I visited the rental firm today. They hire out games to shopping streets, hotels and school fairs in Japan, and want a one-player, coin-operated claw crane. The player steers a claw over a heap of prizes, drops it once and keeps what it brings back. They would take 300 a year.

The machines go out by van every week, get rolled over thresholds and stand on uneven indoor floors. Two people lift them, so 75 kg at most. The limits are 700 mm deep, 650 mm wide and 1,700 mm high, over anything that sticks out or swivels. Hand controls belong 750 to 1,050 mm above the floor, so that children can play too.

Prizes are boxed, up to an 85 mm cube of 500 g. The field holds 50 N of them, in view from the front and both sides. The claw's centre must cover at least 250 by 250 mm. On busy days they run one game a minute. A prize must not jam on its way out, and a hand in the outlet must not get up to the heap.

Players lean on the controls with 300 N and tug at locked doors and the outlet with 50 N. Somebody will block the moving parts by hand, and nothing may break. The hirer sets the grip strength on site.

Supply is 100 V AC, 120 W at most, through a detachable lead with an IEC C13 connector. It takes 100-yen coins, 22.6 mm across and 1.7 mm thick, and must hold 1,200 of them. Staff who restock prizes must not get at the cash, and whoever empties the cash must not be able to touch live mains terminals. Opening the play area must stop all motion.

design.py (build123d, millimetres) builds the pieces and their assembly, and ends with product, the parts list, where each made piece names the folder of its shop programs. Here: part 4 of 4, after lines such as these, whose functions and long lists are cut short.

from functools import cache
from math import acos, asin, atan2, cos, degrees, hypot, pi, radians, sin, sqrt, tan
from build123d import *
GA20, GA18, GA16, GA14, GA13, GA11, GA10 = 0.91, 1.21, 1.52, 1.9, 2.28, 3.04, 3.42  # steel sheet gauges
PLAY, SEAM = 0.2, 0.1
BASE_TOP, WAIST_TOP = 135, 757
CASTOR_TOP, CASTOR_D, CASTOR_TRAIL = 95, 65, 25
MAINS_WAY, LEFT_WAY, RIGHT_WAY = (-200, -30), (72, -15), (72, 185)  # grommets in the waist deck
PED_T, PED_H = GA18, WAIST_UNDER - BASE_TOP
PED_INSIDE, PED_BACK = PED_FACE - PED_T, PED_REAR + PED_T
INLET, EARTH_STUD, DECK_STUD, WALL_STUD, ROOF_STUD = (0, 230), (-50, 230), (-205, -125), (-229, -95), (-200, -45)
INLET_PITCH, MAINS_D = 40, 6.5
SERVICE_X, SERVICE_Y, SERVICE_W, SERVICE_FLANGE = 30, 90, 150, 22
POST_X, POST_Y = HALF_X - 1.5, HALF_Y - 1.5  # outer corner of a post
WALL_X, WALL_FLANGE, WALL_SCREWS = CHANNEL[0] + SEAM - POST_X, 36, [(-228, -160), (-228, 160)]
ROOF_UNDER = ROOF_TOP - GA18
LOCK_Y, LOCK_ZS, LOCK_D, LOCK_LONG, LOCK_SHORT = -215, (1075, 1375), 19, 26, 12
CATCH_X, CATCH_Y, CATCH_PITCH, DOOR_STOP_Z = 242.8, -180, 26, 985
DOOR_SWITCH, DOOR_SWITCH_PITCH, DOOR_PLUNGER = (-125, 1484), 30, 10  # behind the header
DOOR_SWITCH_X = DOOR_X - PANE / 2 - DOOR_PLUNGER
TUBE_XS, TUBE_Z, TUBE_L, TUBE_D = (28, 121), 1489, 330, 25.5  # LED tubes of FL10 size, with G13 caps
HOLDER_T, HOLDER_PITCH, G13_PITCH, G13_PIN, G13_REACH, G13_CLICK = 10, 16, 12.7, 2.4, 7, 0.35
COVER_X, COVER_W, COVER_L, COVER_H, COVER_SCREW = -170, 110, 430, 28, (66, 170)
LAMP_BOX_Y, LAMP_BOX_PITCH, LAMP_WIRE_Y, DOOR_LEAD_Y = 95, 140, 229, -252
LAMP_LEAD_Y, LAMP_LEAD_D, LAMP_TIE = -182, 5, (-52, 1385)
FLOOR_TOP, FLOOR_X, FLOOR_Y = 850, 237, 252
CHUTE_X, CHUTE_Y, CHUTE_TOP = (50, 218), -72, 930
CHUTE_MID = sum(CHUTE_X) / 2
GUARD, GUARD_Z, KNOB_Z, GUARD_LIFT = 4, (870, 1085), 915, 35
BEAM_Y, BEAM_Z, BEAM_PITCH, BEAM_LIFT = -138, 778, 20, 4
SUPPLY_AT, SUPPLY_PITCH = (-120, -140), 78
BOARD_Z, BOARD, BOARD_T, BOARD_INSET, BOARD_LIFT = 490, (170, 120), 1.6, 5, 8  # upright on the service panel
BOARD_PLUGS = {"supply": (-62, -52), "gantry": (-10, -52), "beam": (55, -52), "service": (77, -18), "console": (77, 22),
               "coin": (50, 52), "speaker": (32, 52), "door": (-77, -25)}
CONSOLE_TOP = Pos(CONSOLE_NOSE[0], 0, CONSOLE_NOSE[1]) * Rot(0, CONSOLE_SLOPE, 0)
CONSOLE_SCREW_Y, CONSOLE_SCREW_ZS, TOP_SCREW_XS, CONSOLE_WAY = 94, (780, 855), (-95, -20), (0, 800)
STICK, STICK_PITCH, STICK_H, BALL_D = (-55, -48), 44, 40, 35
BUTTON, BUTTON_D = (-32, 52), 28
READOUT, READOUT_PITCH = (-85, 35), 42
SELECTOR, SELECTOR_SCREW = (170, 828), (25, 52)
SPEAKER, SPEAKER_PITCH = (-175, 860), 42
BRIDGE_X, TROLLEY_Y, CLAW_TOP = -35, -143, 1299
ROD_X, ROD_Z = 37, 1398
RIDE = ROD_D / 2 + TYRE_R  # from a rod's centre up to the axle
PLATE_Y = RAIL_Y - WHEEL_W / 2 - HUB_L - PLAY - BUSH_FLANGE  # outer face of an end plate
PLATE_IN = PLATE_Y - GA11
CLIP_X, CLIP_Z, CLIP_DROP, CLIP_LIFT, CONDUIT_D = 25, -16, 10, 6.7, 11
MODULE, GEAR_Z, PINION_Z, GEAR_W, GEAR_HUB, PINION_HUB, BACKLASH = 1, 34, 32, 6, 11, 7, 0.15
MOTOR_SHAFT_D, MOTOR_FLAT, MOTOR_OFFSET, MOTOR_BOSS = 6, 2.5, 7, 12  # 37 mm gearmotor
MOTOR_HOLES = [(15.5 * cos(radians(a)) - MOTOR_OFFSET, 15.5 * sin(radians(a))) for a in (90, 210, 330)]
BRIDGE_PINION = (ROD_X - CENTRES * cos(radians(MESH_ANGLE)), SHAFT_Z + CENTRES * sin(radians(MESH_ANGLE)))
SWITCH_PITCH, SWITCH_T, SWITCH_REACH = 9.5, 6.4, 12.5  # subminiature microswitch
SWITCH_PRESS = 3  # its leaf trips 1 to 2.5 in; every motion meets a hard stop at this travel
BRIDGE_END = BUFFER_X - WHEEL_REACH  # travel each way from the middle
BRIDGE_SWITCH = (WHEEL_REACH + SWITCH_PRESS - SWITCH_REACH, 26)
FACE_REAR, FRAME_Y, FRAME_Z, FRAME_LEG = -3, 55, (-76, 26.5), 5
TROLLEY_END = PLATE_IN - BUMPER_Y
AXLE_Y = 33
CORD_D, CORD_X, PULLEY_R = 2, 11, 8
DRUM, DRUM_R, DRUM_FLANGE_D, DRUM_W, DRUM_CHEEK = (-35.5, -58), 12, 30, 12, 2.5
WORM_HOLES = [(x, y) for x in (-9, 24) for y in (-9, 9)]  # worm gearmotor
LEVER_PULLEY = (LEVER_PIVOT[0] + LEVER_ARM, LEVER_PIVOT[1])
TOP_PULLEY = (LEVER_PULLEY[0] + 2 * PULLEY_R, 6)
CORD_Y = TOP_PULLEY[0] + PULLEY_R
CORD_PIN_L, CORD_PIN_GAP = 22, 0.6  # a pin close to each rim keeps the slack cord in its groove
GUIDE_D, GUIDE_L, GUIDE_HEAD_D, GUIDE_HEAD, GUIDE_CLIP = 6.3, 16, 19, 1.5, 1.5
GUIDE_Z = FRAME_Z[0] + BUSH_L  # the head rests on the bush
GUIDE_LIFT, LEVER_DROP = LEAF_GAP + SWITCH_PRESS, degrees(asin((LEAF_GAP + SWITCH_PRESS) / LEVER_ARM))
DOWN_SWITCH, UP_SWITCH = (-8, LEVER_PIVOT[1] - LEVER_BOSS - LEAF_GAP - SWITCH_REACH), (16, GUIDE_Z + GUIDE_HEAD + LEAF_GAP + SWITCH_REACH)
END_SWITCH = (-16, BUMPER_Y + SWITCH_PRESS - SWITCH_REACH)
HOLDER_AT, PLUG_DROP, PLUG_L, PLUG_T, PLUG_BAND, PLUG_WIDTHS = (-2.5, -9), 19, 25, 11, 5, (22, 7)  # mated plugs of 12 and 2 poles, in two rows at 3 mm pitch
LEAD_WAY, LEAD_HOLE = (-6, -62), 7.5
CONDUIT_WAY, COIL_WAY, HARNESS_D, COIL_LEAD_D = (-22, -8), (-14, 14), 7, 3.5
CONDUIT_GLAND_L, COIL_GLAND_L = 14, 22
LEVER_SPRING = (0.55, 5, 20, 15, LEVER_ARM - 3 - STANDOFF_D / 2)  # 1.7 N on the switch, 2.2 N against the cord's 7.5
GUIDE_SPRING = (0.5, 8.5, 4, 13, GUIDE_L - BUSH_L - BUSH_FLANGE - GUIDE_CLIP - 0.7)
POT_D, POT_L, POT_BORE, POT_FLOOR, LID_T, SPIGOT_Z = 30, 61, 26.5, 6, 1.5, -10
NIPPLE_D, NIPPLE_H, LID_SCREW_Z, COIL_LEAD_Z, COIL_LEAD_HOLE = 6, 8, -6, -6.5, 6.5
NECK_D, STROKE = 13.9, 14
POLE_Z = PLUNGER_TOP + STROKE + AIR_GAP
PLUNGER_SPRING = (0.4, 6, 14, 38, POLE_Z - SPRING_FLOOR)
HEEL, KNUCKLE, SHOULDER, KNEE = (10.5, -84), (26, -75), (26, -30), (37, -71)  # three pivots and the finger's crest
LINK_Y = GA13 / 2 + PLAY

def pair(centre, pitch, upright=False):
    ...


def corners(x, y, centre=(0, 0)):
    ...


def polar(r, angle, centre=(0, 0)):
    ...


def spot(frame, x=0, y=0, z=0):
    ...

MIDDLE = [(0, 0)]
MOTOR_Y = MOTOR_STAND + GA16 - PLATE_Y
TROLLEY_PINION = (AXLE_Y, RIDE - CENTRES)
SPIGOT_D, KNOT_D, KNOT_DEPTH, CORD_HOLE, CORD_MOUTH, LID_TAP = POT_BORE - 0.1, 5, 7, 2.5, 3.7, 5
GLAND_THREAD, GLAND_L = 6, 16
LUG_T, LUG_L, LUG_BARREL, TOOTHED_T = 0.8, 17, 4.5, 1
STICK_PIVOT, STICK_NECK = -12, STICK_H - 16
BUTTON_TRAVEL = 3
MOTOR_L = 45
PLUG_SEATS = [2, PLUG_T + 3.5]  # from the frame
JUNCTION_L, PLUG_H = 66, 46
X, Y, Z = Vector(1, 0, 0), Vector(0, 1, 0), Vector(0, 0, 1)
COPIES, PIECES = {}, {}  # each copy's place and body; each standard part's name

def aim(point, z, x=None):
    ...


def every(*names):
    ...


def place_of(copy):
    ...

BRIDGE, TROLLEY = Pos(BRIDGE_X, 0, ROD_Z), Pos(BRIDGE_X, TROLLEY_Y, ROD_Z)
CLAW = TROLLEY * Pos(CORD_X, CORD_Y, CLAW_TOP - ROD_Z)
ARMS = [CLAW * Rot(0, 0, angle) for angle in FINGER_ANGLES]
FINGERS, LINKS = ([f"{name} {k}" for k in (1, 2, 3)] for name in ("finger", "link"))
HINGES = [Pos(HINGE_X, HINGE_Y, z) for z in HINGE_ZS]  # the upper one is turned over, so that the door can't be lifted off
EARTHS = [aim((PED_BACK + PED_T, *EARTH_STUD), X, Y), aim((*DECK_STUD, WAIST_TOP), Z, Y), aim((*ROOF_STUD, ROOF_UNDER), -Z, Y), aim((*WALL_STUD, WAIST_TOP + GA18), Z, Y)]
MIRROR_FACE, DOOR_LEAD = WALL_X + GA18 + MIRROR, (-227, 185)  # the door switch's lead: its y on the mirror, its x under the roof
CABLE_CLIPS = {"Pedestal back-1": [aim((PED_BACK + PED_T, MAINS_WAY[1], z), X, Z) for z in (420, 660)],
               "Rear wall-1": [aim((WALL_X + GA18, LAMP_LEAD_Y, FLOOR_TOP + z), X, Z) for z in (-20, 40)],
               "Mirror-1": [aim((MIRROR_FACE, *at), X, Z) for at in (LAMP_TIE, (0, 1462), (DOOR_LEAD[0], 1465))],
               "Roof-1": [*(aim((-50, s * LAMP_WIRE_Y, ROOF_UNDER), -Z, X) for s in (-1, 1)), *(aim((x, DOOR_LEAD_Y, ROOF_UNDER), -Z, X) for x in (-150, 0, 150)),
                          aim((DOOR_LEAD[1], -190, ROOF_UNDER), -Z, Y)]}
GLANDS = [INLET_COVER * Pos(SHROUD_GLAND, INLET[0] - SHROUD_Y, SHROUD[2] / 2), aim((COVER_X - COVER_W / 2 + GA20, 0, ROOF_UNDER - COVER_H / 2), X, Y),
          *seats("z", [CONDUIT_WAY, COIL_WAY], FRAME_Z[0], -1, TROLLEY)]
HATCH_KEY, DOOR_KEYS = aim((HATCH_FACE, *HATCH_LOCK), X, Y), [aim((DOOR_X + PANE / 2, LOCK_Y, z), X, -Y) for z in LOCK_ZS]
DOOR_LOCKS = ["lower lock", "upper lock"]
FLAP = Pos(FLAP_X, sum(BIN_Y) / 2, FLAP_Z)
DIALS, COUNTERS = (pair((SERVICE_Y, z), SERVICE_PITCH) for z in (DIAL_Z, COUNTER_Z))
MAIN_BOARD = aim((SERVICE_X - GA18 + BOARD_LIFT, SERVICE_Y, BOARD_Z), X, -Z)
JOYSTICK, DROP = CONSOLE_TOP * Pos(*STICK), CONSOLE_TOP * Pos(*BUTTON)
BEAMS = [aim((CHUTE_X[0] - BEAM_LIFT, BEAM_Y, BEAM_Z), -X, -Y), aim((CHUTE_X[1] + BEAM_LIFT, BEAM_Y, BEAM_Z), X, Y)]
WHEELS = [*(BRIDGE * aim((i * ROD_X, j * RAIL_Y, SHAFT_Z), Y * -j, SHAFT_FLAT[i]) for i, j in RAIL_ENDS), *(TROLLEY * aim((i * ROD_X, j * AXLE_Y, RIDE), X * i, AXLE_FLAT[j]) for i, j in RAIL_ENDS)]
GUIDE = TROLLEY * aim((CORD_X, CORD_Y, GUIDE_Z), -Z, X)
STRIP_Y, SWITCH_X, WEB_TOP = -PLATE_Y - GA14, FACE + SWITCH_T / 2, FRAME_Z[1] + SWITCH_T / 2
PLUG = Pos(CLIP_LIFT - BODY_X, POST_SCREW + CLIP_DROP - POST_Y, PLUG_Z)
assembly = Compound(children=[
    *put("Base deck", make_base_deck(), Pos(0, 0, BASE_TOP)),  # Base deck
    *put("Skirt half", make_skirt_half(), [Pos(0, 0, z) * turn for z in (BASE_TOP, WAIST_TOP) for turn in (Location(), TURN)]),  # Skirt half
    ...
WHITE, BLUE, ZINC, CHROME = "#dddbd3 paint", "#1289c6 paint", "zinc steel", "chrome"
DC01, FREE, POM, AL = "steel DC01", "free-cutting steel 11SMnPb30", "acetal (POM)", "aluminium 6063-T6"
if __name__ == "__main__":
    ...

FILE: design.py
    MADE = [
        (DC01, BLUE, ["Base deck", "Skirt half", "Stiffener", "Waist deck", "Flap", "Cash tray"]),
        (DC01, WHITE, ["Pedestal side", "Pedestal back", "Pedestal front", "Service door", "Bin wall", "Bin floor", "Baffle", "Flap shield", "Side panel", "Front panel", "Panel rib", "Ledge", "Rear wall",
                       "Roof", "Lamp cover", "Chute wall", "Chute front", "Chute side", "Chute slide", "Play floor", "Console front", "Left cheek", "Right cheek"]),
        (DC01, "#8fc3ea paint", ["Console top"]),
        (DC01, "#a9a79e paint", ["Hasp lug"]),
        (DC01, ZINC, ["Cam tongue", "Cash box", "Service panel", "Inlet cover", "Door stop", "Switch bracket", "Rail bracket", "Left plate", "Right plate", "Switch strip", "Motor plate", "Trolley frame", "Slack lever"]),
        (DC01, CHROME, ["Rear hood", "Front hood", "Finger", "Link", "Tip"]),
        ("mild steel S235", BLUE, ["Castor bracket", "Foot bracket", "Coin duct"]),
        (FREE, CHROME, ["Rail", "Bridge rod", "Pot", "Pot lid", "Plunger"]),
        ("stainless steel 303", "stainless steel", ["Cross shaft", "Axle", "Flap rod"]),
        ("brass C360", CHROME, ["Collar", "Spider"]),
        ("brass C360", "brass", ["Guide tube", "Keeper", "Plunger bush"]),
        (AL, WHITE, ["Post", "Side sill", "Front sill"]),
        ("aluminium 6061-T6", "aluminium", ["Stop collar"]),
        (POM, "white plastic", ["Wheel", "Bush", "Gear", "Pinion", "Drum", "Roller", "Pulley"]),
        ("acrylic", "clear", ["Side pane", "Door pane", "Chute guard", "Display leg"]),
        ("acrylic", "white plastic", ["Display board"]),
        ("acrylic", "mirror", ["Mirror"]),
        ("PET", "#0e7fae plastic", ["Side header", "Front header"]),
        ("PVC", "#0f86b0 plastic", ["Trim"]),
        ("ABS", "#cfc8ac plastic", ["Corner cap"]),
        ("PC", "#eea0b8 plastic", ["Scoop"]),
        ("felt", "#2f6f26 felt", ["Turf"]),
        ("rubber", "black rubber", ["Buffer"]),
        ("spring steel", "steel", ["Lever spring", "Guide spring", "Plunger spring"]),
        ("FR4", "green plastic", ["Main board"]),
    ]
    for material, finish, names in MADE:
        PIECES.update({name: {"folder": name.lower().replace(" ", "_"), "material": material, "finish": finish} for name in names})

    def thread(d, pitch, z0, z1, spots=MIDDLE, male=False):
        return [{"male": male, "d": d, "pitch": pitch, "from": [*at, z0], "to": [*at, z1]} for at in spots]

    def unit(name, bought, finish, material, grams, threads=None, **more):
        PIECES[name] = {"bought": bought, "finish": finish, "material": material, "grams": grams, **({"threads": threads} if threads else {}), **more}

    BLACK = "black plastic"
    CASTOR, HINGE = "swivel castor 65 with stem M12", "weld-on hinge 50 x 9"
    TRAVEL, WORM = "DC gear motor 37 mm, 24 V 5 W, 1:50, 120 rpm, stall torque 0.5 N m", "DC worm gear motor 46 x 32, self-locking, 24 V 6 W, 100 rpm, stall torque 0.6 N m"
    MICROSWITCH = "subminiature microswitch with leaf lever, 5 A, 0.5 N"
    STICK_UNIT, BUTTON_UNIT = "8-way arcade joystick with four microswitches, 5 V", "arcade push button switch 28 mm, 5 V"
    unit("Weld nut", "weld nut DIN 929 M12", "steel", "steel", 14, thread(12, 1.75, -1.25, 8.75))
    unit("Castor fork", CASTOR, ZINC, "steel", 190, thread(12, 1.75, CASTOR_TOP, CASTOR_TOP + 15, male=True))
    unit("Castor hub", CASTOR, "grey plastic", "PP", 25)
    unit("Castor tyre", CASTOR, "black rubber", "rubber", 40)
    unit("Levelling foot", "levelling foot 60, M12", ZINC, "steel", 170, thread(12, 1.75, 25, 95, male=True))
    unit("Hinge pin half", HINGE, WHITE, "steel", 15)
    unit("Hinge socket half", HINGE, WHITE, "steel", 11)
    for size, length, key in (("Short", LOCK_SHORT, "cash"), ("Long", LOCK_LONG, "prize")):
        unit(f"{size} lock barrel", f"cam lock 19 x {length}, {key} key", CHROME, "zinc", length, thread(LOCK_D, 1, 0, 0.3 - length, male=True))
        unit(f"{size} lock plug", f"cam lock 19 x {length}, {key} key", CHROME, "zinc", length, thread(4, 0.7, -length - GA11 + SEAM, 6 - length))
    unit("Lock nut", "panel nut M19x1", ZINC, "steel", 3, thread(LOCK_D, 1, 0, 3))
    unit("Door switch", "door interlock plunger switch without service position, 24 V 5 A", BLACK, "PA6", 8)
    unit("Mains inlet", "IEC C14 inlet with switch, 3 A fuse and filter, 100 V", BLACK, "PA6", 70)
    unit("Grommet", "grommet 25", "black rubber", "rubber", 2)
    unit("Lead grommet", "grommet 7.5", "black rubber", "rubber", 0.15)
    for name, size in (("Mains", "cable gland M12 for 5 to 7"), ("Lamp", "cable gland M12 for 3 to 6.5"), ("Coil", "cable gland M12 for 2 to 5, with bend protector")):
        unit(f"{name} gland", size, BLACK, "PA6", 3, thread(12, 1.5, 0, -GLAND_THREAD, male=True))
    unit("Conduit gland", "gland M12 for 11 mm flexible steel conduit", "nickel", "brass", 9, thread(12, 1.5, 0, -GLAND_THREAD, male=True))
    unit("Gland nut", "gland lock nut M12x1.5", "nickel", "brass", 2, thread(12, 1.5, 0, 3))
    unit("Coil lead bush", "snap-in strain relief bush 6.5 for a 3.5 cord", BLACK, "PA6", 0.2)
    unit("Tip sleeve", "dipped rubber sleeve for a 9 x 1.5 claw tip", "#2c3a2a rubber", "rubber", 0.2)
    unit("Carriage bolt", "carriage bolt M4x12 with short square neck", ZINC, "steel", 2, thread(4, 0.7, -1.4, -12, male=True))
    unit("Panel spacer", "steel spacer 8 x 8, bore 3.9", ZINC, "steel", 2.4)
    unit("Thrust washer", "washer DIN 7349 3.2 x 9 x 1", ZINC, "steel", 0.4)
    unit("Edge trim", "edge trim for 1 to 2 mm sheet, 520 long", "black rubber", "rubber", 8)
    unit("Cable clip", "self-adhesive cable clip 19 x 19", "white plastic", "PA6", 1)
    unit("Earth washer", "toothed lock washer DIN 6798 A4.3", ZINC, "steel", 0.2)
    unit("Earth lug", "insulated ring terminal M4", "#d9c326 plastic", "copper", 1)
    unit("Grip dial", "potentiometer 10k, 16 mm", ZINC, "steel", 7, thread(7, 0.75, 0, 6, male=True))
    unit("Dial nut", "panel nut M7x0.75", ZINC, "steel", 1, thread(7, 0.75, 0, 2))
    unit("Dial knob", "push-on knob 20 for a knurled 6 mm shaft", BLACK, "ABS", 3)
    unit("Counter", "six-digit impulse counter 24 V 1 W", BLACK, "ABS", 45)
    unit("Power supply", "enclosed switching power supply, 100 V AC to 24 V 4.5 A", "aluminium", "aluminium", 340, thread(3, 0.5, 0, 5, pair((0, 0), SUPPLY_PITCH)))
    unit("Bottom pivot", "clamp-on pivot hinge for 5 mm doors, bottom", CHROME, "zinc", 20)
    unit("Top pivot", "clamp-on pivot hinge for 5 mm doors, top", CHROME, "zinc", 23)
    unit("Door catch", "door stop block 44 x 14", "white plastic", "ABS", 12, thread(3, 0.5, 0, -8, pair((0, 0), CATCH_PITCH, True)))
    unit("Lamp tube", "LED tube of FL10 size, 5 W, 100 V AC, G13, fed at both ends", "white plastic", "PC", 70)
    unit("Lamp holder", "rotary lamp holder G13", "white plastic", "PC", 8, thread(3, 0.5, ROOF_UNDER - TUBE_Z, ROOF_UNDER - TUBE_Z - 8, pair((0, 0), HOLDER_PITCH)))
    unit("Lamp box", "enclosed terminal box 124 x 38 x 22, three poles, 250 V", "white plastic", "PC", 60, thread(3, 0.5, 0, -4, pair((0, 0), LAMP_BOX_PITCH, True)))
    unit("Beam sensor", "infrared through-beam sensor 5 V", BLACK, "ABS", 4)
    unit("Thumb screw", "knurled thumb screw M4x8", "#e6dfb8 plastic", "steel", 3, thread(4, 0.7, 0, -8, male=True))
    unit("Joystick base", STICK_UNIT, BLACK, "PA6", 90, thread(3, 0.5, -GA16, -9, corners(STICK_PITCH / 2, STICK_PITCH / 2)))
    unit("Joystick lever", STICK_UNIT, CHROME, "steel", 25, thread(6, 1, STICK_NECK, STICK_NECK + 10, male=True))
    unit("Dust washer", "joystick dust washer 34", BLACK, "ABS", 1)
    unit("Joystick ball", "ball knob 35, M6", "#7fd0ea plastic", "acrylic", 26, thread(6, 1, STICK_NECK, STICK_NECK + 12))
    unit("Button body", BUTTON_UNIT, BLACK, "PC", 14, thread(BUTTON_D, 2, 0, -16, male=True))
    unit("Button cap", BUTTON_UNIT, "white plastic", "PC", 4)
    unit("Button nut", "panel nut M28x2", BLACK, "PA6", 2, thread(BUTTON_D, 2, 0, 5))
    unit("Credit display", "two-digit LED display module 5 V", BLACK, "ABS", 12, thread(3, 0.5, -GA16, -GA16 - 7, pair((0, 0), READOUT_PITCH, True)))
    unit("Coin selector", "mechanical coin selector with coin switch, 100 yen", CHROME, "zinc", 320)
    unit("Speaker", "loudspeaker 52 mm, 8 ohm 1 W", BLACK, "steel", 45, thread(3, 0.5, 0, 3, corners(SPEAKER_PITCH / 2, SPEAKER_PITCH / 2)))
    unit("Wing screw", "wing screw DIN 316 M4x10", ZINC, "steel", 3, thread(4, 0.7, 0, -10, male=True))
    unit("Gantry plug", "keyed 15-pole plug and socket with conduit ferrule, 3 A", BLACK, "PA6", 25)
    unit("Conduit clip", "P-clip 11", "#b9b9ac plastic", "PA6", 1)
    unit("Conduit junction", "conduit connector 11 with side outlet", "#77736c plastic", "PA6", 8)
    unit("Travel motor", TRAVEL, ZINC, "steel", 150, thread(3, 0.5, 0, -6, MOTOR_HOLES))
    unit("Travel motor shaft", TRAVEL, "steel", "steel", 6)
    unit("Winch motor", WORM, ZINC, "steel", 155, thread(3, 0.5, 0, -6, WORM_HOLES))
    unit("Winch motor shaft", WORM, "steel", "steel", 5)
    unit("Limit switch", MICROSWITCH, BLACK, "PBT", 2)
    unit("Switch leaf", MICROSWITCH, "stainless steel", "stainless spring steel 301", 0.2, flexible=True)
    unit("Plug holder", "screw-on holder for two wire-to-wire plugs", "white plastic", "PA6", 2)
    unit("Trolley plug", "keyed 12-pole plug and socket, two rows at 3 mm pitch, 5 A, with mounting ears", BLACK, "PA6", 6)
    unit("Claw plug", "keyed 2-pole plug and socket, 3 mm pitch, 5 A, with mounting ears", BLACK, "PA6", 2)
    unit("Pulley screw", "shoulder screw 4 x 12, M3", "steel", "steel", 2, thread(3, 0.5, 0, -4, male=True))
    unit("Lever screw", "shoulder screw 4 x 3.5, M3", "steel", "steel", 1, thread(3, 0.5, 0, -4, male=True))
    unit("Claw coil", "solenoid coil 24 V 9 ohm, 15 % duty, class H, with a 120 C thermal cut-out in the winding", "#b06a30 plastic", "copper", 70)

    # ------------------------------------------------------------ joins
    def joined(how, first, *others):
        return [[other, first, how] for other in others]

    # Every screw of the gantry and the claw that has no lock nut goes in with thread-locker; it isn't listed here
    joins = [
        *joined("weld", "Base deck-1", "Skirt half-1", "Skirt half-2", *every("Castor bracket", "Foot bracket")),  # MIG, ground flush
        ["Cash tray-1", "Base deck-1", "weld"],  # plug welds
        *joined("weld", "Waist deck-1", "Skirt half-3", "Skirt half-4", "Coin duct-1"),
        *[[a, b, "weld"] for a, b in zip(every("Weld nut"), every("Castor bracket", "Foot bracket"))],  # projection welds
        *[[a, b, "weld"] for a in every("Pedestal side") for b in ("Pedestal back-1", "Pedestal front-1")],  # spot welds
        *joined("weld", "Pedestal front-1", "Hasp lug-1", *every("Hinge pin half")),  # TIG
        *joined("weld", "Service door-1", "Hasp lug-2", *every("Hinge socket half")),
        *joined("weld", "Bin wall-1", "Bin floor-1", "Baffle-1", "Flap shield-1"), ["Flap shield-1", "Bin floor-1", "weld"],
        *joined("weld", "Chute wall-1", "Chute front-1", "Chute side-1", "Chute slide-1"), *joined("weld", "Chute front-1", "Chute side-1", "Chute slide-1"),
        *joined("weld", "Side panel-1", "Ledge-1"), *joined("weld", "Side panel-2", "Ledge-2", "Ledge-3"), *joined("weld", "Front panel-1", *every("Panel rib")),  # spot welds
        *joined("weld", "Console front-1", "Left cheek-1", "Right cheek-1"),  # TIG, ground flush
        *[[a, f"Pedestal side-{k % 2 + 1}", "press"] for k, a in enumerate(every("Pedestal nut"))],
        # self-clinching nuts, studs and standoffs: the head and undercut that the sheet flows into aren't drawn
        *[[a, b, "press"] for a, b in zip(every("Earth stud"), ("Pedestal back-1", "Waist deck-1", "Roof-1", "Rear wall-1"))],
        *joined("press", "Switch bracket-1", *every("Door switch stud")), *joined("press", "Pedestal back-1", *every("Inlet cover stud")), ["Guard nut-1", "Chute side-1", "press"],
        *joined("press", "Chute wall-1", *every("Sensor standoff")[:2]), *joined("press", "Chute front-1", *every("Sensor standoff")[2:]),
        *joined("press", "Service panel-1", *every("Board standoff")), ["Cord pin-4", "Slack lever-1", "press"],
        *joined("press", "Left plate-1", "Bush-1", "Bush-2", *every("Motor standoff")), *joined("press", "Right plate-1", "Bush-3", "Bush-4"),
        *joined("press", "Trolley frame-1", *every("Bush")[4:], *every("Pivot standoff", "Face standoff", "Long standoff", "Stop standoff", "Hood nut"), *every("Cord pin")[:3]),
        ["Coil lead bush-1", "Pot-1", "snap"], ["Edge trim-1", "Pedestal front-1", "snap"],
        *[[a, b, "glue"] for a, b in zip(every("Cable clip"), (on for on, places in CABLE_CLIPS.items() for _ in places))],
        *[[a, b, "glue"] for a, b in zip(every("Tip sleeve"), every("Tip"))],
        *[[f"Lamp tube-{k // 2 + 1}", holder, "snap"] for k, holder in enumerate(every("Lamp holder"))],
        *[[a, b, "press"] for a, b in zip(every("Dial knob"), every("Grip dial"))],
        *[[a, b, "press"] for a, b in zip(every("Tyre"), every("Wheel"))],  # stretched 7 % into the groove, and drawn so
        *joined("snap", "Waist deck-1", *every("Grommet")[:3]), *joined("snap", "Front panel-1", "Grommet-4"),
        *joined("snap", "Trolley frame-1", *every("Lead grommet")), *joined("snap", "Plug holder-1", "Trolley plug-1", "Claw plug-1"),
        *joined("snap", "Flap rod-1", *every("Flap clip")), *joined("snap", "Guide tube-1", "Guide clip-1"),
        *joined("clamp", "Door pane-1", "Bottom pivot-1", "Top pivot-1"),  # their own set screws aren't drawn
        *joined("clamp", "Conduit junction-1", "Conduit clip-1", "Conduit clip-2"), *joined("clamp", "Gantry plug-1", "Conduit clip-3"),
        *[[a, f"Rail-{k % 2 + 1}", "press"] for k, a in enumerate(every("Buffer"))],
        ["Trim-1", "Post-2", "glue"], ["Trim-2", "Post-3", "glue"], ["Mirror-1", "Rear wall-1", "glue"], ["Scoop-1", "Tip-2", "glue"],
        *[[a, b, "glue"] for a, b in zip(every("Side header", "Front header"), every("Side pane", "Door pane"))],
        *[[a, b, "rests"] for a, b in zip(every("Side pane"), every("Side sill"))],  # each stands in its sill's channel, between the posts and under the roof
        *joined("glue", "Display board-1", *every("Display leg")),
        *joined("rests", "Play floor-1", *every("Display leg")), ["Turf-1", "Display board-1", "rests"], ["Cash box-1", "Cash tray-1", "rests"],
    ]

    # ------------------------------------------------------------ joints
    def joint(name, kind, on, at, axis, span=None, moves=None, **more):
        at = at if isinstance(at, Location) else place_of(at)
        return {"name": name, "type": kind, "on": on, "moves": moves or name, "at": spot(at), "axis": tuple(axis), **({"range": span} if span else {}), **more}

    def axis_of(place):
        return Plane(place).z_dir

    HEAD_ROOM = ROD_Z + GUIDE_Z - GUIDE_L - CLAW_TOP - NIPPLE_H + GUIDE_LIFT
    HOIST = [-HEAD_ROOM, 305]  # down to the bare play floor; on the turf the cord goes slack at 225
    joints = [
        joint("bridge", "slide", "frame", BRIDGE, X, [-BRIDGE_END - BRIDGE_X, BRIDGE_END - BRIDGE_X]),
        joint("trolley", "slide", "bridge", TROLLEY, Y, [-TROLLEY_END - TROLLEY_Y, TROLLEY_END - TROLLEY_Y]),
        joint("hoist", "cord", "trolley", GUIDE * Pos(0, 0, GUIDE_L), -Z, HOIST, "claw"),
        joint("grip", "slide", "claw", CLAW, Z, [0, STROKE], "plunger"),
        joint("bridge shaft", "hinge", "bridge", "Cross shaft-2", Y), joint("bridge idler", "hinge", "bridge", "Cross shaft-1", Y),
        joint("bridge motor", "hinge", "bridge", "Pinion-1", Y),
        joint("trolley axle", "hinge", "trolley", "Axle-2", X), joint("trolley idler", "hinge", "trolley", "Axle-1", X),
        joint("trolley motor", "hinge", "trolley", "Pinion-2", X),
        joint("winch", "hinge", "trolley", "Drum-1", -X, [degrees(mm / DRUM_R) for mm in HOIST], "drum"),
        joint("roller", "hinge", "trolley", "Roller-1", X), joint("top pulley", "hinge", "trolley", "Pulley-2", X),
        joint("slack lever", "hinge", "trolley", "Slack lever-1", -X, [0, LEVER_DROP], holds_by="load"),
        joint("lever pulley", "hinge", "slack lever", "Pulley-1", X),
        joint("guide", "slide", "trolley", GUIDE, Z, [0, GUIDE_LIFT]),
        *[joint(name, "hinge", "plunger", arm * Pos(HEEL[0], 0, HEEL[1]), Plane(arm).y_dir) for name, arm in zip(FINGERS, ARMS)],
        *[joint(name, "hinge", "claw", arm * Pos(SHOULDER[0], LINK_Y, SHOULDER[1]), Plane(arm).y_dir) for name, arm in zip(LINKS, ARMS)],
        joint("joystick", "ball", "frame", JOYSTICK * Pos(0, 0, STICK_PIVOT), axis_of(JOYSTICK), [-10, 10], holds_by=["Joystick base-1", "Joystick lever-1"]),
        joint("button", "slide", "frame", DROP, -axis_of(DROP), [0, BUTTON_TRAVEL], holds_by=["Button body-1", "Button cap-1"]),
        joint("guard screw", "screw", "frame", "Thumb screw-1", -Y, [0, 360], pitch=0.7),
        joint("guard", "slide", "frame", Pos(CHUTE_MID, CHUTE_Y, KNOB_Z), Z, [0, GUARD_LIFT], after={"guard screw": 360}, holds_by=["Thumb screw-1", "Chute guard-1"]),
        joint("flap", "hinge", "frame", FLAP, Y, [-3, 86], holds_by="hand"),
        joint("door", "hinge", "frame", "Top pivot-1", Z, [0, 122], after=dict.fromkeys(DOOR_LOCKS, 90), holds_by="hand"),
        *[joint(name, "hinge", "door", key, X, [0, 90], holds_by=[f"Long lock barrel-{k}", f"Long lock plug-{k}"]) for k, name, key in zip((1, 2), DOOR_LOCKS, DOOR_KEYS)],
        joint("service door", "hinge", "frame", HINGES[0], -Z, [0, 160], after={"service lock": 90}, holds_by="hand"),
        joint("service lock", "hinge", "service door", HATCH_KEY, X, [0, 90], holds_by=["Short lock barrel-1", "Short lock plug-1"]),
    ]
    couples = [
        {"follows": "bridge shaft", "drive": "bridge", "between": ["Tyre-3", "Rail-1"], "friction": True},
        {"follows": "bridge idler", "drive": "bridge", "between": ["Tyre-1", "Rail-1"], "friction": True},
        {"follows": "bridge motor", "drive": "bridge shaft", "ratio": -GEAR_Z / PINION_Z, "between": ["Pinion-1", "Gear-1"]},
        {"follows": "trolley axle", "drive": "trolley", "between": ["Tyre-6", "Bridge rod-1"], "friction": True},
        {"follows": "trolley idler", "drive": "trolley", "between": ["Tyre-5", "Bridge rod-1"], "friction": True},
        {"follows": "trolley motor", "drive": "trolley axle", "ratio": -GEAR_Z / PINION_Z, "between": ["Pinion-2", "Gear-2"]},
        {"follows": "hoist", "drive": "winch", "ratio": radians(DRUM_R), "drum": "Drum-1"},
    ]
    drives = [
        {"joint": "bridge", "by": ["Travel motor-1", "Travel motor shaft-1"], "rated": 9, "peak": 12, "speed": 118},  # the tyres slip before the motor stalls
        {"joint": "trolley", "by": ["Travel motor-2", "Travel motor shaft-2"], "rated": 4, "peak": 5.5, "speed": 118},  # so do these
        {"joint": "winch", "by": ["Winch motor-1", "Winch motor shaft-1"], "rated": 0.24, "peak": 0.4, "speed": 600},  # the peak is the driver's current limit
        # At 64 W the coil pulls 20 N wide open, 25 N on an 85 prize and 22 N shut. Closing on the turf takes 16 N; the rubber tips hold 500 g from 18 N.
        {"joint": "grip", "by": ["Claw coil-1", "Plunger-1"], "rated": 19, "peak": 25, "speed": 50},
    ]

    def spring(copy, first, second, length):
        return {"copy": copy, "from": [first, spot(place_of(copy))], "to": [second, spot(place_of(copy), z=length)]}

    # ------------------------------------------------------------ order of assembly
    def step(copies, way=None, travel=30):
        copies = [copies] if isinstance(copies, str) else copies
        return {"put": copies, **({"from": tuple(way), "travel": travel} if way else {})}

    def along(copies, travel=25, way=1):
        """Each copy goes in along its own axis; those that point the same way share a step."""
        ways = {}
        for copy in copies:
            ways.setdefault(tuple(round(v, 4) + 0 for v in axis_of(place_of(copy)) * way), []).append(copy)
        return [step(same, key, travel) for key, same in ways.items()]

    def screws(*names):
        return [s for name in names for s in along(every(name))]

    def group(name, steps, way=None, travel=30, path=None):
        return [{"group": name, "steps": steps}, {"put": ["@" + name], "path": path} if path else step("@" + name, way, travel)]

    def nth(name, *numbers):
        return [f"{name}-{n}" for n in numbers]

    def wheel(n):
        way = axis_of(WHEELS[n - 1]) * (-1 if n <= 4 else 1)
        return [*group(f"wheel {n}", [step(f"Wheel-{n}"), step(f"Tyre-{n}", -axis_of(WHEELS[n - 1]))], way), *along([f"Wheel set screw-{n}"])]

    def lock(size, k, n):
        over_the_top = [[-30, 0, 0], [0, -60 if size == "Short" else 80, 0], [0, 0, 500]]
        return [step([f"{size} lock barrel-{k}", f"{size} lock plug-{k}"], X, 40), *({"put": [f"{name}-{n}"], "path": over_the_top} for name in ("Lock nut", "Cam tongue")), *along([f"Tongue screw-{n}"])]

    def switch(n):
        seat, nuts = (names[2 * n - 2:2 * n] for names in (every("Bridge switch screw", "Switch screw"), [None] * 4 + every("Switch nut")))
        return [step([f"Limit switch-{n}", f"Switch leaf-{n}"], axis_of(place_of(seat[0]))), *along(seat), *along(filter(None, nuts), 8)]

    def clinched(*names, travel=35):
        """Standoffs and studs are pressed in from the far side of the sheet."""
        return along(every(*names), travel, -1)

    def earth(n):
        return [s for name in ("Earth washer", "Earth lug", "Earth nut") for s in along([f"{name}-{n}"])]

    def with_gland(cover, *numbers):
        """A cover with its glands and their lock nuts."""
        names = ["Mains gland-1", "Lamp gland-1", "Conduit gland-1", "Coil gland-1"]
        return [step(cover), *[s for n in numbers for s in along([names[n - 1], f"Gland nut-{n}"], 10)]]

    def clips_on(copy):
        return [clip for clip in every("Cable clip") if [clip, copy, "glue"] in joins]

    def finger(n):
        arm = Plane(ARMS[n - 1])
        steps = [step(f"Finger-{n}"), step(f"Tip-{n}", -arm.y_dir), *along(nth("Tip screw", 2 * n - 1, 2 * n)), step(f"Tip sleeve-{n}", Plane(place_of(f"Tip sleeve-{n}")).x_dir, 15),
                 *([step("Scoop-1", axis_of(place_of("Scoop-1")))] if n == 2 else []), step(f"Link-{n}", arm.y_dir), *along([f"Knuckle screw-{n}"]), *along([f"Knuckle nut-{n}"], 10)]
        return [*group(f"finger {n}", steps, arm.x_dir), *along([f"Heel screw-{n}"], 14), *along([f"Heel nut-{n}"], 5), *along([f"Shoulder screw-{n}"], 14), *along([f"Shoulder nut-{n}"], 8)]

    claw = [
        step("Pot-1"), step("Collar-1", -Z, 45), *screws("Collar set screw"), step("Plunger bush-1", Z, 65), step("Claw coil-1", Z, 65), step("Plunger-1", Z, 85), step("Plunger spring-1", Z, 55),
        step("Pot lid-1", Z), *screws("Lid screw", "Coil lead bush"), step("Spider-1", -Z), *screws("Spider screw"), *finger(1), *finger(2), *finger(3),
    ]
    trolley = [
        step("Trolley frame-1"), *clinched("Pivot standoff", "Face standoff", "Long standoff", "Stop standoff", travel=15),
        *[{"put": [pin], "path": [[-CORD_PIN_L - 1, 0, 0], [0, 0, -110]]} for pin in every("Cord pin")[:3]], *along(every("Hood nut"), 10), *along(every("Bush")[4:], 10, -1), *screws("Lead grommet"),
        step("Guide tube-1", Z), step("Guide spring-1", -Z), step("Guide clip-1", -X, 15), *screws("Stop screw"),
        *switch(3), *switch(4), *switch(5), *switch(6),
        step(["Travel motor-2", "Travel motor shaft-2"], -X, 40), step(["Winch motor-1", "Winch motor shaft-1"], -X, 40), *along(every("Motor screw")[3:]),
        *group("plugs", [step("Plug holder-1"), step(["Trolley plug-1", "Claw plug-1"], -Z)], -X), *screws("Holder screw", "Holder nut"),
        step("Drum-1", X), *screws("Drum set screw"), step("Pinion-2", X), *along(["Pinion set screw-2"], 10),
        *screws("Thrust washer"), *group("slack lever", [step("Slack lever-1"), step("Cord pin-4", -X)], X), *screws("Lever screw"), step("Lever spring-1", X), *screws("Hook screw"), step(every("Pulley"), X), *screws("Pulley screw"),
        step(every("Axle"), X, 110), step("Roller-1", X, 60), step("Gear-2", X, 60), *along(["Gear set screw-2"]), *wheel(5), *wheel(6), *wheel(7), *wheel(8),
        *group("rear hood", with_gland("Rear hood-1", 3, 4), -X, 60), step("Front hood-1", X, 50), *screws("Hood screw"),
    ]

    bridge = [
        step("Left plate-1"), *clinched("Motor standoff"), step(nth("Bush", 1, 2), -Y), step(every("Switch strip"), -Y), *screws("Strip screw"), *switch(1), *switch(2),
        *group("junction", [step("Conduit junction-1"), step("Conduit clip-1", -X), step("Conduit clip-2", X)], -Y), *screws("Clip screw"),
        step(every("Bridge rod"), Y), *along(nth("Bridge rod screw", 1, 2)),
        step(every("Cross shaft"), Y, 40), step("Gear-1", Y, 470), *along(["Gear set screw-1"]),
        *group("bridge motor", [step("Motor plate-1"), step(["Travel motor-1", "Travel motor shaft-1"], Y), *along(every("Motor screw")[:3]), step("Pinion-1", -Y), *along(["Pinion set screw-1"])], Y, 40),
        *screws("Motor plate screw"), *group("trolley", trolley, Y, 430),
        *group("right plate", [step("Right plate-1"), step(nth("Bush", 3, 4), Y)], Y, 40), *along(nth("Bridge rod screw", 3, 4)),
        *wheel(1), *wheel(2), *wheel(3), *wheel(4), step(every("Rail"), -Z), *screws("Keeper", "Keeper screw"),
        *along(every("Buffer"), 40), *screws("Stop collar", "Wing screw"), step(nth("Rail bracket", 1, 2), -X), step(nth("Rail bracket", 3, 4), X), *screws("Rail screw"),
    ]
    pedestal = [
        step("Pedestal side-1"), *along(every("Pedestal nut")[::2]), step("Pedestal back-1", Y), step(["Earth stud-1", *every("Inlet cover stud")], -X), step("Pedestal front-1", Y),
        *group("right side", [step("Pedestal side-2"), *along(every("Pedestal nut")[1::2])], Y),
        step("Hasp lug-1", X), *group("service door", [step("Service door-1"), step("Hasp lug-2", Y)], X),
        *[step([f"Hinge pin half-{k}", f"Hinge socket half-{k}"], X) for k in (1, 2)],
    ]
    waist = [
        step("Waist deck-1"), step("Skirt half-3", -Y, 300), step("Skirt half-4", Y, 300), *along(["Coin duct-1"], way=-1), step("Earth stud-2", -Z), *earth(2), step(nth("Grommet", 1, 2, 3), Z),
        step("Power supply-1", Z), *screws("Supply screw"),
        step(every("Post"), Z), *screws("Post screw"), step("Trim-1", X - Y), step("Trim-2", X + Y),
    ]
    service = [
        step("Service panel-1"), *clinched("Board standoff"), step(every("Grip dial"), -X), *screws("Dial nut", "Dial knob"), step(every("Counter"), X, 55), *screws("Counter screw"),
        step("Main board-1", X), *screws("Board screw"),
    ]
    chute = [
        step("Chute wall-1"), step("Chute slide-1", X), step("Chute side-1", X), step("Chute front-1", X), *clinched("Sensor standoff"), *screws("Guard nut", "Beam sensor", "Sensor screw"),
    ]
    controls = [
        step("Console top-1"), step(["Joystick base-1", "Joystick lever-1"], -axis_of(CONSOLE_TOP), 45), *along(["Credit display-1"], way=-1), *screws("Control screw", "Dust washer", "Joystick ball"),
        step(["Button body-1", "Button cap-1"], axis_of(DROP), 40), *along(["Button nut-1"], 35, -1),
    ]
    console = [
        step("Console front-1"), step("Left cheek-1", -Y), step("Right cheek-1", Y), *group("controls", controls, axis_of(CONSOLE_TOP), 45),
        *along(every("Carriage bolt")[:4]),
        *[{"put": [copy], "path": [tuple(axis_of(CONSOLE_TOP) * -12), [0, s * 15, -45], [-120, 0, 0]]} for copy, s in zip(every("Console top nut"), (1, -1) * 2)],
    ]
    front = [
        step("Front panel-1"), step(every("Panel rib"), -X), step("Front sill-1", Z), *along(nth("Sill screw", 5, 6)), step("Grommet-4", -X),
        *group("console", console, X), *screws("Console screw"), step("Speaker-1", -X), *screws("Speaker screw"),
    ]
    roof = [
        step("Roof-1"), step("Earth stud-3", Z), *earth(3), step(clips_on("Roof-1"), -Z), step([*every("Lamp holder"), "Door catch-1", "Lamp box-1"], -Z), *screws("Fitting screw"),
        *group("lamp cover", with_gland("Lamp cover-1", 2), -Z), *screws("Cover screw"),
        *group("door switch", [step("Switch bracket-1"), *clinched("Door switch stud"), step("Door switch-1", -X), *screws("Door switch nut")], -Z), *screws("Switch bracket screw"),
        *[{**step(tube, -Z), "turn": {"at": spot(place_of(tube)), "axis": tuple(Y), "angle": 90}} for tube in every("Lamp tube")],
    ]
    order = [
        step("Base deck-1"), step("Skirt half-1", -Y, 300), step("Skirt half-2", Y, 300), step("Cash tray-1", Z),
        *[s for a, b in zip(every("Castor bracket", "Foot bracket"), every("Weld nut")) for s in group(a.lower(), [step(a), step(b, Z, 70)], -Z, 70)],
        step(every("Stiffener"), -Z, 45), *screws("Stiffener bolt", "Stiffener nut"), *group("pedestal", pedestal, Z), *screws("Base bolt"),
        *[step([f"Castor fork-{k}", f"Castor hub-{k}", f"Castor tyre-{k}"], -Z) for k in (1, 2, 3, 4)],
        *[s for k in (1, 2) for s in group(f"foot {k}", [step(f"Levelling foot-{k}"), step(f"Foot nut-{k}", Z, 45)], -Z, 40)],
        *lock("Short", 1, 1), *earth(1), step(clips_on("Pedestal back-1"), X), step("Edge trim-1", X), step("Mains inlet-1", -X, 50), *screws("Inlet screw"),
        *group("inlet cover", with_gland("Inlet cover-1", 1), path=[[50, 0, 0], [0, 0, 580]]), *screws("Inlet cover nut"),
        *group("bin", [step("Bin floor-1"), step("Bin wall-1", Y), step("Baffle-1", X), step("Flap shield-1", X), step("Flap-1", X), step("Flap rod-1", Y, 175), step(every("Flap clip"), Z, 12)], path=[[-30, 10, 0], [0, 0, 440]]),
        *screws("Bin screw"), step("Cash box-1", Z, 640), *group("service panel", service, Z, 630), *along(nth("Service panel screw", 1, 2)),
        *group("waist", waist, Z, 500), *screws("Waist bolt"), *along(nth("Service panel screw", 3, 4)),
        *group("front", front, X, 50), step(every("Panel spacer"), -X), *screws("Tie screw"),
        step("Coin selector-1", X, 110), *along(every("Carriage bolt")[4:]), *screws("Selector nut"),
        *group("rear wall", [step("Rear wall-1"), step("Earth stud-4", -Z), *earth(4), step(["Mirror-1", *clips_on("Rear wall-1")], X)], Z, 760), *screws("Wall screw"),
        *group("chute", chute, Z, 200), *screws("Chute screw"),
        *group("left panel", [step("Side panel-1"), step("Ledge-1", Y), step("Side sill-1", Z), *along(nth("Sill screw", 1, 2))], -Y, 50),
        *group("right panel", [step("Side panel-2"), step(nth("Ledge", 2, 3), -Y), step("Side sill-2", Z), *along(nth("Sill screw", 3, 4))], Y, 50),
        *along(every("Panel screw"), 60),
        step("Play floor-1", Z, 700), *screws("Floor screw"), *group("display board", [step("Display board-1"), step(every("Display leg"), -Z)], Z, 700), step("Turf-1", Z, 600),
        step("Chute guard-1", Z, 100), *screws("Thumb screw"),
        *group("gantry", bridge, Z, 220), *screws("Bracket screw"), step("Door stop-1", Y - X), *screws("Door stop screw"), *group("claw", claw, -Z, 30),
        *group("plug", [step("Gantry plug-1"), step("Conduit clip-3", -Z)], path=[[0, 0, -10], [40, 0, 0]]), *screws("Plug screw"),
        step(clips_on("Mirror-1"), X, 12),
        *[s for k, way in ((1, -Y), (2, Y)) for s in group(f"pane {k}", [step(f"Side pane-{k}"), step(f"Side header-{k}", way)], Z, 580)],
        *group("door", [step("Door pane-1"), step("Front header-1", X), step("Bottom pivot-1", -Z), step("Top pivot-1", Z)], Z, 20), *lock("Long", 1, 2), *lock("Long", 2, 3),
        *group("roof", roof, Z, 45), step(every("Corner cap"), Z), *screws("Roof screw"),
    ]


    # ------------------------------------------------------------ cables
    def run(body, r, *points, frame=Location()):
        """Laid straight from point to point, and bent round each corner to the radius r."""
        points = [Vector(spot(frame, *p)) for p in points]
        ways = [(b - a).normalized() for a, b in zip(points, points[1:])]
        bends = [(p + way * s * r * tan(radians(a.get_angle(b)) / 2), way) for p, a, b in zip(points[1:], ways, ways[1:]) for s, way in ((-1, a), (1, b))]
        return [[body, tuple(p), tuple(way)] for p, way in [(points[0], ways[0]), *bends, (points[-1], ways[-1])]]

    def hang(body, frame, *points):
        """Points of a hanging loop: x, y, z and the way it runs there."""
        return [[body, spot(frame, *p[:3]), tuple(Vector(p[3:]).normalized())] for p in points]

    def cable(d, finish, *through):
        return {"d": d, "finish": finish, "through": [point for part in through for point in part]}

    def lead(d, *points, body="frame", frame=Location(), finish=BLACK):
        return cable(d, finish, run(body, 3.2 * d, *points, frame=frame))

    def coils(radius, pitch, *points):
        """A retractile lead wound about a curve, in quarter turns; its first half hangs on the trolley, the rest on the claw."""
        path = Spline(*[spot(TROLLEY, *p) for p in points])
        n, through = round(4 * path.length / pitch), []
        for k in range(n + 1):
            turn = Plane(aim(path @ (k / n), path % (k / n), (path % (k / n)).cross(Y)) * Rot(0, 0, 90 * k))
            way = (turn.y_dir + turn.z_dir * pitch / (2 * pi * radius)).normalized()
            through.append(["trolley" if k < n / 2 else "claw", tuple(turn.origin + turn.x_dir * radius), tuple(way)])
        return through

    def from_board(plug, d, x, *points, **more):
        """Out of a plug on the main board as far as x."""
        at = spot(MAIN_BOARD, *BOARD_PLUGS[plug], BOARD_T)
        return lead(d, at, (x, *at[1:]), *points, **more)

    def through_deck(plug, d, way, lane, z, *points, **more):
        """From the main board sideways to its lane in a grommet, and up to z."""
        x, y = way[0] + lane[0], way[1] + lane[1]
        return from_board(plug, d, x, (x, y, BOARD_Z - BOARD_PLUGS[plug][0]), (x, y, z), *points, **more)

    def wire(body, pole, *points):
        return lead(1.2, *points, body=body, frame=TROLLEY if body == "trolley" else BRIDGE, finish=RED if pole > 0 else BLACK)

    def round_pulley(centre, over):
        y, z = centre
        return hang("trolley", TROLLEY, (CORD_X, y - PULLEY_R, z, 0, 0, over), (CORD_X, y, z + over * PULLEY_R, 0, 1, 0), (CORD_X, y + PULLEY_R, z, 0, 0, -over))

    def under_console(at, depth):
        return spot(CONSOLE_TOP, *at, -depth)

    def lug(n, beyond):
        return spot(EARTHS[n], LUG_L + beyond, 0, TOOTHED_T + LUG_BARREL / 2 - 0.2)

    STEEL_HOSE, GREY, RED, EARTH, POLES = "#6b6659 steel", "#8a8a86 plastic", "#b0281e plastic", "#8fae2a plastic", (-1, 1)
    HOSE_Y, HOSE_Z, SKIN = -PLATE_Y - CLIP_LIFT, CLIP_Z - CLIP_DROP, 1.3 - PLATE_IN
    OUTLET, MOTOR_END, TAB = (HOSE_Y + 5.5, HOSE_Z + 3.5), MOTOR_Y + MOTOR_L + 2, 6.4
    PLUG_UNDER, PLUG_TOP = (HOLDER_AT[1] - PLUG_DROP + s * PLUG_L / 2 for s in (-1, 1))
    PLUG_X, CLAW_PLUG_X = (FACE_REAR - seat - PLUG_T / 2 for seat in PLUG_SEATS)
    TERMINAL_X, TERMINAL_Z = SUPPLY_AT[0] - 57, WAIST_TOP + 16
    GAP_X, LAMP_BOX_Z = -FLOOR_X - 8, ROOF_UNDER - 10  # leads rise between the mirror and the turf
    LAMP_X, HIGH_X, CLIP_WAY = WALL_X + GA18 + 6.7, MIRROR_FACE + 4.2, PED_BACK + PED_T + 5.5
    MAINS_X, LAMP_Z, ROOF_WAY = spot(GLANDS[0])[0], spot(GLANDS[1])[2], ROOF_UNDER - 5.5
    LAMP_BOX_ENDS = {s: LAMP_BOX_Y + s * 62 for s in (-1, 1)}
    RIGHT_LANES = [polar(5.5, 72 * k) for k in range(5)]
    TO_BRIDGE = [hang("frame", PLUG, (0, 0, -12, 0, 0, -1), (0, 3, -74, 0.03, 0.03, -1), (7, 5, -121, 0.35, 0.03, -1), (29, 8, -158, 1, 0.05, -0.85)),
                 hang("bridge", BRIDGE, (-89, -232, -202, 1, 0.05, 1.05), (-68, -230, -156, 0.3, 0.02, 1), (-53, -229, -92, 0.2, 0, 1), (-45, -228, -45, 0.2, 0.03, 1), (-JUNCTION_L / 2, HOSE_Y, HOSE_Z, 1, 0, 0.1))]
    TO_TROLLEY = [hang("bridge", BRIDGE, (JUNCTION_L / 2, HOSE_Y, HOSE_Z, 1, 0, -0.1), (54, -229, -52, 0.25, -0.2, -1), (60, -247, -105, 0.07, -0.3, -1),
                       (60, -257, -170, -0.05, 0, -1), (48, -254, -220, -0.5, 0.2, -1), (9, -237, -248, -1, 0.65, 0)),
                  hang("trolley", TROLLEY, (-26, -64, -218, -0.35, 0.75, 1), (-29, -30, -155, 0.05, 0.45, 1), (*CONDUIT_WAY, FRAME_Z[0] - CONDUIT_GLAND_L, 0, 0, 1), (*CONDUIT_WAY, FRAME_Z[0] - 3, 0, 0, 1))]
    INTO_TROLLEY = hang("trolley", TROLLEY, (*CONDUIT_WAY, FRAME_Z[0] + GLAND_THREAD, 0, 0, 1), (PLUG_X - 2, HOLDER_AT[0] - 2, PLUG_UNDER, 0.3, 0.1, 1))
    # Rails, loads and inputs:
    #   100 V AC, 2 A: inlet with switch, 3 A fuse and filter, under its cover -> power supply and lamp box -> two 5 W LED tubes, live at one end and neutral at the other. Glands grip both leads.
    #   Earth: inlet -> a bare stud on the pedestal; the supply's earth terminal -> bare studs on the waist deck and the rear wall; the lamp lead's third core -> one on the roof.
    #   24 V, 4.5 A: power supply -> main board J1 -> 4 A fuse. All three fuses sit in holders on the board, behind the service door.
    #   The stop is the switch on the glazed door (J8): it cuts the 24 V of all drivers. With only the service door open, the board's test button plays free, to set the grip.
    #   5 V, 0.5 A: step-down converter on the board -> controller, display, beam sensor and switch inputs.
    #   Bridge, trolley and winch motors, 24 V, 0.3 A running: a DRV8871 each, limited to 0.85 A and started one at a time -> J2 -> gantry plug -> conduits -> trolley plug.
    #   Claw coil, 24 V, 2.7 A at full grip: 3.15 A fuse, MOSFET with flyback diode, pulsed as the two grip dials say -> J2 -> conduits -> claw plug -> coiled lead.
    #     The controller lets go over the chute, or after 7 s, and keeps the mean under 15 % duty; if it or the MOSFET fails, the cut-out in the winding opens.
    #   Six limit switches (bridge 2, trolley 2, claw up, cord slack): inputs on J2. No encoders or brakes: the worm holds the claw.
    #   Beam sensor J3; grip dials and counters J4; joystick, button and display J5; coin switch J6; speaker J7.
    cables = [
        # the hoist cord: braided polyester, knotted in the drum and in the pot's lid; its turns on the drum aren't drawn
        cable(CORD_D, "black plastic", hang("trolley", TROLLEY, (CORD_X, DRUM[0], DRUM[1] - DRUM_R, 0, -1, 0), (CORD_X, DRUM[0] - DRUM_R, DRUM[1], 0, 0.09, 1)),
              round_pulley((-AXLE_Y, RIDE), 1), round_pulley(LEVER_PULLEY, -1), round_pulley(TOP_PULLEY, 1),
              hang("trolley", TROLLEY, (CORD_X, CORD_Y, GUIDE_Z - GUIDE_L, 0, 0, -1)), hang("claw", CLAW, (0, 0, NIPPLE_H, 0, 0, -1), (0, 0, POLE_Z + KNOT_DEPTH, 0, 0, -1))),
        cable(CONDUIT_D, STEEL_HOSE, *TO_BRIDGE), cable(HARNESS_D, BLACK, *TO_BRIDGE), cable(CONDUIT_D, STEEL_HOSE, *TO_TROLLEY), cable(HARNESS_D, BLACK, *TO_TROLLEY, INTO_TROLLEY),
        # the retractile lead to the claw, gripped by the gland in the hood and by the bush in the pot
        cable(COIL_LEAD_D, BLACK, hang("trolley", TROLLEY, (CLAW_PLUG_X, HOLDER_AT[0], PLUG_UNDER, 0.1, 0.3, -1), (*COIL_WAY, FRAME_Z[0] + GLAND_THREAD, 0, 0, -1), (*COIL_WAY, FRAME_Z[0] - COIL_GLAND_L, 0, 0, -1)),
              coils(4.5, 5.5, (-19, 24, -108), (-31, 52, -150), (-27, 74, -186), (4, 82, -200), (38, 66, -182), (52, 40, -152)),
              hang("claw", CLAW, (39, 17, -27, -0.3, -0.7, 1), (POT_D / 2 + 2, 0, COIL_LEAD_Z, -1, 0, 0), (POT_BORE / 2 - 3, 0, COIL_LEAD_Z, -1, 0, 0), (POT_BORE / 2 - 3.2, 0, SPIGOT_Z - PLAY, 0, 0, -1))),
        # mains, in three cores, and the earth wires
        lead(MAINS_D, (PED_BACK + 40, INLET[0], INLET[1] + 10), (MAINS_X, INLET[0], INLET[1] + 10), (MAINS_X, INLET[0], 310), (CLIP_WAY, MAINS_WAY[1], 385), (CLIP_WAY, MAINS_WAY[1], 680), (*MAINS_WAY, 730), (*MAINS_WAY, 810),
             (TERMINAL_X, -160, 810), (TERMINAL_X, -160, TERMINAL_Z)),
        lead(2.5, (PED_BACK + 40, -8, INLET[1] - 12), (-200, -8, INLET[1] - 12), (-200, -24, INLET[1] - 6), lug(0, 11), lug(0, 0), finish=EARTH),
        *[lead(2.5, (TERMINAL_X, y, TERMINAL_Z), (TERMINAL_X, y, 795), (*lug(n, 18)[:2], 795), lug(n, 18), lug(n, 0), finish=EARTH) for n, y in ((1, -148), (3, -142))],
        lead(2.5, (COVER_X - 12, LAMP_BOX_ENDS[-1], LAMP_BOX_Z + 5), (COVER_X - 12, LAMP_BOX_ENDS[-1] - 15, LAMP_BOX_Z + 5), lug(2, 14), lug(2, 0), finish=EARTH),
        # the lamp lead: clipped under and over the play floor and twice on the mirror, and in through the gland in the lamp cover
        lead(LAMP_LEAD_D, (TERMINAL_X, -172, TERMINAL_Z), (TERMINAL_X, -172, 800), (LAMP_X, LAMP_LEAD_Y, 800), (LAMP_X, LAMP_LEAD_Y, 1010), (LAMP_X, -66, 1164), (HIGH_X, 0, 1310),
             *((HIGH_X, LAMP_TIE[0], LAMP_TIE[1] + z) for z in (-12, 12)), (HIGH_X, 0, 1450), (HIGH_X, 0, LAMP_Z), (COVER_X, 0, LAMP_Z), (COVER_X, LAMP_BOX_ENDS[-1], LAMP_Z)),
        *[lead(3, (COVER_X + 14 - 6 * k, LAMP_BOX_ENDS[s], LAMP_BOX_Z + 4), *((at, s * (LAMP_WIRE_Y - 3 + 6 * k), LAMP_BOX_Z + 6) for at in (COVER_X + 14 - 6 * k, x)), (x, s * (TUBE_L / 2 + HOLDER_T + 0.5), LAMP_BOX_Z + 4), finish="white plastic")
          for k, x in enumerate(TUBE_XS) for s in (-1, 1)],
        # from the main board: round the service panel's edge to dials and counters, and up through the waist deck to all the rest
        *[from_board("service", 4, 54 + 4 * k, *((x, -2, BOARD_Z - 105 + 5 * k) for x in (54 + 4 * k, -45 - 5 * k)), (-45 - 5 * k, y, z), (end, y, z), finish=GREY)
          for k, ((y, z), end) in enumerate(zip(COUNTERS + DIALS, [SERVICE_X - 45] * 2 + [SERVICE_X - GA18 - 9] * 2))],
        through_deck("supply", 5, LEFT_WAY, (-6, -0.5), 803, (TERMINAL_X, -112, 803), (TERMINAL_X, -112, TERMINAL_Z), finish=RED),
        through_deck("gantry", HARNESS_D, LEFT_WAY, (0, 5), 815, (0, -20, 815), (-100, -215, 815), (GAP_X + 1, -237, 815), (GAP_X + 1, -237, 1250), (GAP_X + 4, -192, 1340), spot(PLUG, 0, 50, 35), spot(PLUG, 0, 11, 35)),
        through_deck("door", 4, LEFT_WAY, (6.5, 0), 824, (0, -10, 824), (-105, -205, 824), (HIGH_X - 1, DOOR_LEAD[0], 824), (HIGH_X - 1, DOOR_LEAD[0], ROOF_WAY), (-205, DOOR_LEAD_Y, ROOF_WAY),
                     (DOOR_LEAD[1], DOOR_LEAD_Y, ROOF_WAY), (DOOR_LEAD[1], -170, ROOF_WAY), (DOOR_LEAD[1], *DOOR_SWITCH), (DOOR_SWITCH_X - 26, *DOOR_SWITCH)),
        through_deck("beam", 4, LEFT_WAY, (-2.5, -6), 785, (10, -30, 785), (10, BEAM_Y, BEAM_Z), spot(BEAMS[0], z=11), finish=GREY),
        through_deck("beam", 4, LEFT_WAY, (2.5, -6), 785, (229, -21, 785), (229, BEAM_Y, BEAM_Z + 28), spot(BEAMS[1], 0, 6, 7), finish=GREY),
        *[through_deck("console", 4, RIGHT_WAY, RIGHT_LANES[k + 2], 790 + 5 * k, (200, y, CONSOLE_WAY[1] + z), (272, y, CONSOLE_WAY[1] + z), under_console(at, depth + 22), under_console(at, depth), finish=GREY)
          for k, (y, z, at, depth) in enumerate([(-4, -3, STICK, GA16 + 28), (4, -3, BUTTON, 30), (0, 4, READOUT, GA16 + 7)])],
        through_deck("coin", 4, RIGHT_WAY, RIGHT_LANES[0], SELECTOR[1] - 20, (120, SELECTOR[0], SELECTOR[1] - 20), (POST_X - 100, SELECTOR[0], SELECTOR[1] - 20), finish=GREY),
        through_deck("speaker", 4, RIGHT_WAY, RIGHT_LANES[1], 820, (229, -25, 820), (229, -125, SPEAKER[1] - 25), (POST_X - GA16 - 15, SPEAKER[0] + 14, SPEAKER[1]), finish=GREY),
        # on the bridge, two wires each: through the window in the left plate to the motor and the two switches
        *[wire("bridge", k, (0.7 * k, *OUTLET), (0.7 * k, SKIN, -13), (0.7 * k - 3, SKIN, 31.5), (0.7 * k - 3, MOTOR_END + 10, 31.5),
               *((BRIDGE_PINION[0] - MOTOR_OFFSET, y, BRIDGE_PINION[1] + 12 * k) for y in (MOTOR_END + 10, MOTOR_END))) for k in POLES],
        *[wire("bridge", k, (s * 5 + 0.7 * k, *OUTLET), (s * 5 + 0.7 * k, SKIN, -13), (s * 11 + 0.7 * k, SKIN, 9.3), (s * 11 + 0.7 * k, -PLATE_Y - 1.3, 14.7),
               *((s * x, STRIP_Y - SWITCH_T / 2, BRIDGE_SWITCH[1] - 8.1 * k * s) for x in (16, BRIDGE_SWITCH[0] - TAB))) for s in (-1, 1) for k in POLES],
        # in the trolley, two wires each: from the top of the trolley plug to the claw plug, the two motors and four switches
        *[wire("trolley", k, *((x, HOLDER_AT[0] + k, z) for x, z in ((PLUG_X - 3, PLUG_TOP), (PLUG_X - 3, PLUG_TOP + 6), (CLAW_PLUG_X, PLUG_TOP + 6), (CLAW_PLUG_X, PLUG_TOP)))) for k in POLES],
        *[wire("trolley", k, (PLUG_X - 3, 4 + k, PLUG_TOP), (PLUG_X - 3, 4 + k, PLUG_TOP + 6), (-49.5, 7 + k, PLUG_TOP + 4), (-49.5, AXLE_Y + 12 * k - 6, -22 + 3 * k), (-49.5, AXLE_Y + 12 * k, TROLLEY_PINION[1] - MOTOR_OFFSET + 1.2)) for k in POLES],
        *[wire("trolley", k, (PLUG_X + k, -12, PLUG_TOP), (k - 12, -13, 8), (k - 14, DRUM[0] + 8.5 * k + 4, 8), (-15.5, DRUM[0] + 8.5 * k, DRUM[1] + 62)) for k in POLES],
        *[wire("trolley", k, (PLUG_X + k, s * 3, PLUG_TOP), *((END_SWITCH[0] + k, s, z) for z in (10, WEB_TOP + 2)), *((END_SWITCH[0] + 8.1 * k, s * y, WEB_TOP) for y in (28, END_SWITCH[1] - TAB))) for s in (-1, 1) for k in POLES],
        *[wire("trolley", k, *((PLUG_X + k, y, z) for y, z in ((-9, PLUG_TOP), (-9, PLUG_TOP + 6), (-17, PLUG_TOP + 6), (-17, -48))), *((x, LEAD_WAY[0] + k, LEAD_WAY[1] - 0.2) for x in (-9, SWITCH_X + 2.5)),
               (SWITCH_X, DOWN_SWITCH[0] + 8.1 * k, DOWN_SWITCH[1] - TAB)) for k in POLES],
        *[wire("trolley", k, *((PLUG_X + 2 + k, y, z) for y, z in ((4, PLUG_TOP), (4, PLUG_TOP + 6), (12, PLUG_TOP + 6), (12, -48))), *((x, LEAD_WAY[0] + k, LEAD_WAY[1] - 1.6) for x in (-11, SWITCH_X + 5)),
               (6.5, 1.5 + k / 2, -56.5 + k), (6.5, UP_SWITCH[0] + 8.1 * k - 3, -48 + k), (SWITCH_X, UP_SWITCH[0] + 8.1 * k, UP_SWITCH[1] + TAB)) for k in POLES],
    ]
    bodies = {"frame": []}
    for copy, (_, body) in COPIES.items():
        bodies.setdefault(body, []).append(copy)

    OVER_CHUTE = {"bridge": BRIDGE_END - BRIDGE_X - SWITCH_PRESS / 2, "trolley": SWITCH_PRESS / 2 - TROLLEY_END - TROLLEY_Y}  # where the home switches trip
    product = {
        "name": "Mini Crane alpha, arcade claw crane",
        "yearly": 300,
        "pieces": PIECES,
        "bodies": bodies,
        "joins": joins,
        "joints": joints,
        "couples": couples,
        "drives": drives,
        "loops": [{"between": [link, name], "at": spot(arm, KNUCKLE[0], LINK_Y, KNUCKLE[1]), "axis": tuple(Plane(arm).y_dir)} for link, name, arm in zip(LINKS, FINGERS, ARMS)],
        "followers": [{"joint": "guide", "between": ["Guide tube-1", "Pot lid-1"], "toward": -1}],
        "springs": [spring("Lever spring-1", "slack lever", "trolley", LEVER_SPRING[4]), spring("Guide spring-1", "trolley", "guide", GUIDE_SPRING[4]),
                    spring("Plunger spring-1", "plunger", "claw", PLUNGER_SPRING[4])],
        "bends": [[f"Switch leaf-{k + 1}", other] for k, other in enumerate(("Buffer-1", "Buffer-3", "Left plate-1", "Right plate-1", "Slack lever-1", "Guide tube-1"))],
        "stops": [{"joint": "bridge", "at": -BRIDGE_END - BRIDGE_X, "between": ["Wheel-1", "Buffer-1"]}, {"joint": "bridge", "at": BRIDGE_END - BRIDGE_X, "between": ["Wheel-3", "Buffer-3"]},
                  {"joint": "trolley", "at": -TROLLEY_END - TROLLEY_Y, "between": ["Trolley frame-1", "Left plate-1"]},
                  {"joint": "trolley", "at": TROLLEY_END - TROLLEY_Y, "between": ["Trolley frame-1", "Right plate-1"]},
                  {"joint": "grip", "at": 0, "between": ["Plunger-1", "Plunger bush-1"]}, {"joint": "grip", "at": STROKE, "between": ["Spider-1", "Pot-1"]},
                  {"joint": "guide", "at": GUIDE_LIFT, "between": ["Guide tube-1", "Stop screw-1"]},
                  {"joint": "slack lever", "at": 0, "between": ["Slack lever-1", "Face standoff-1"]}, {"joint": "door", "at": 0, "between": ["Door pane-1", "Door catch-1"]},
                  {"joint": "service door", "at": 0, "between": ["Service door-1", "Pedestal front-1"]}],
        "cables": cables,
        "order": order,
        "tools": [{"on": "Spider-1", "at": spot(CLAW, z=-120), "payload_kg": 0.5}],
        "carries": [{"on": ["Turf-1"], "newtons": 50}, {"on": ["Console top-1"], "newtons": 300}],  # a heap of prizes; a player who leans
        "show": [
            {"move": {"bridge": -70, "trolley": 230}, "seconds": 1.9},
            {"move": {"winch": degrees(212 / DRUM_R)}, "seconds": 1.7},
            {"move": {"grip": STROKE}, "seconds": 0.3},
            {"move": {"winch": 0}, "seconds": 1.7},
            {"move": OVER_CHUTE, "seconds": 2.1},
            {"move": {"grip": 0}, "seconds": 0.3},
        ],
        "spec": {"size": [630, 550, 1510], "grams": 60000, "volts": 100, "watts": 120},
    }
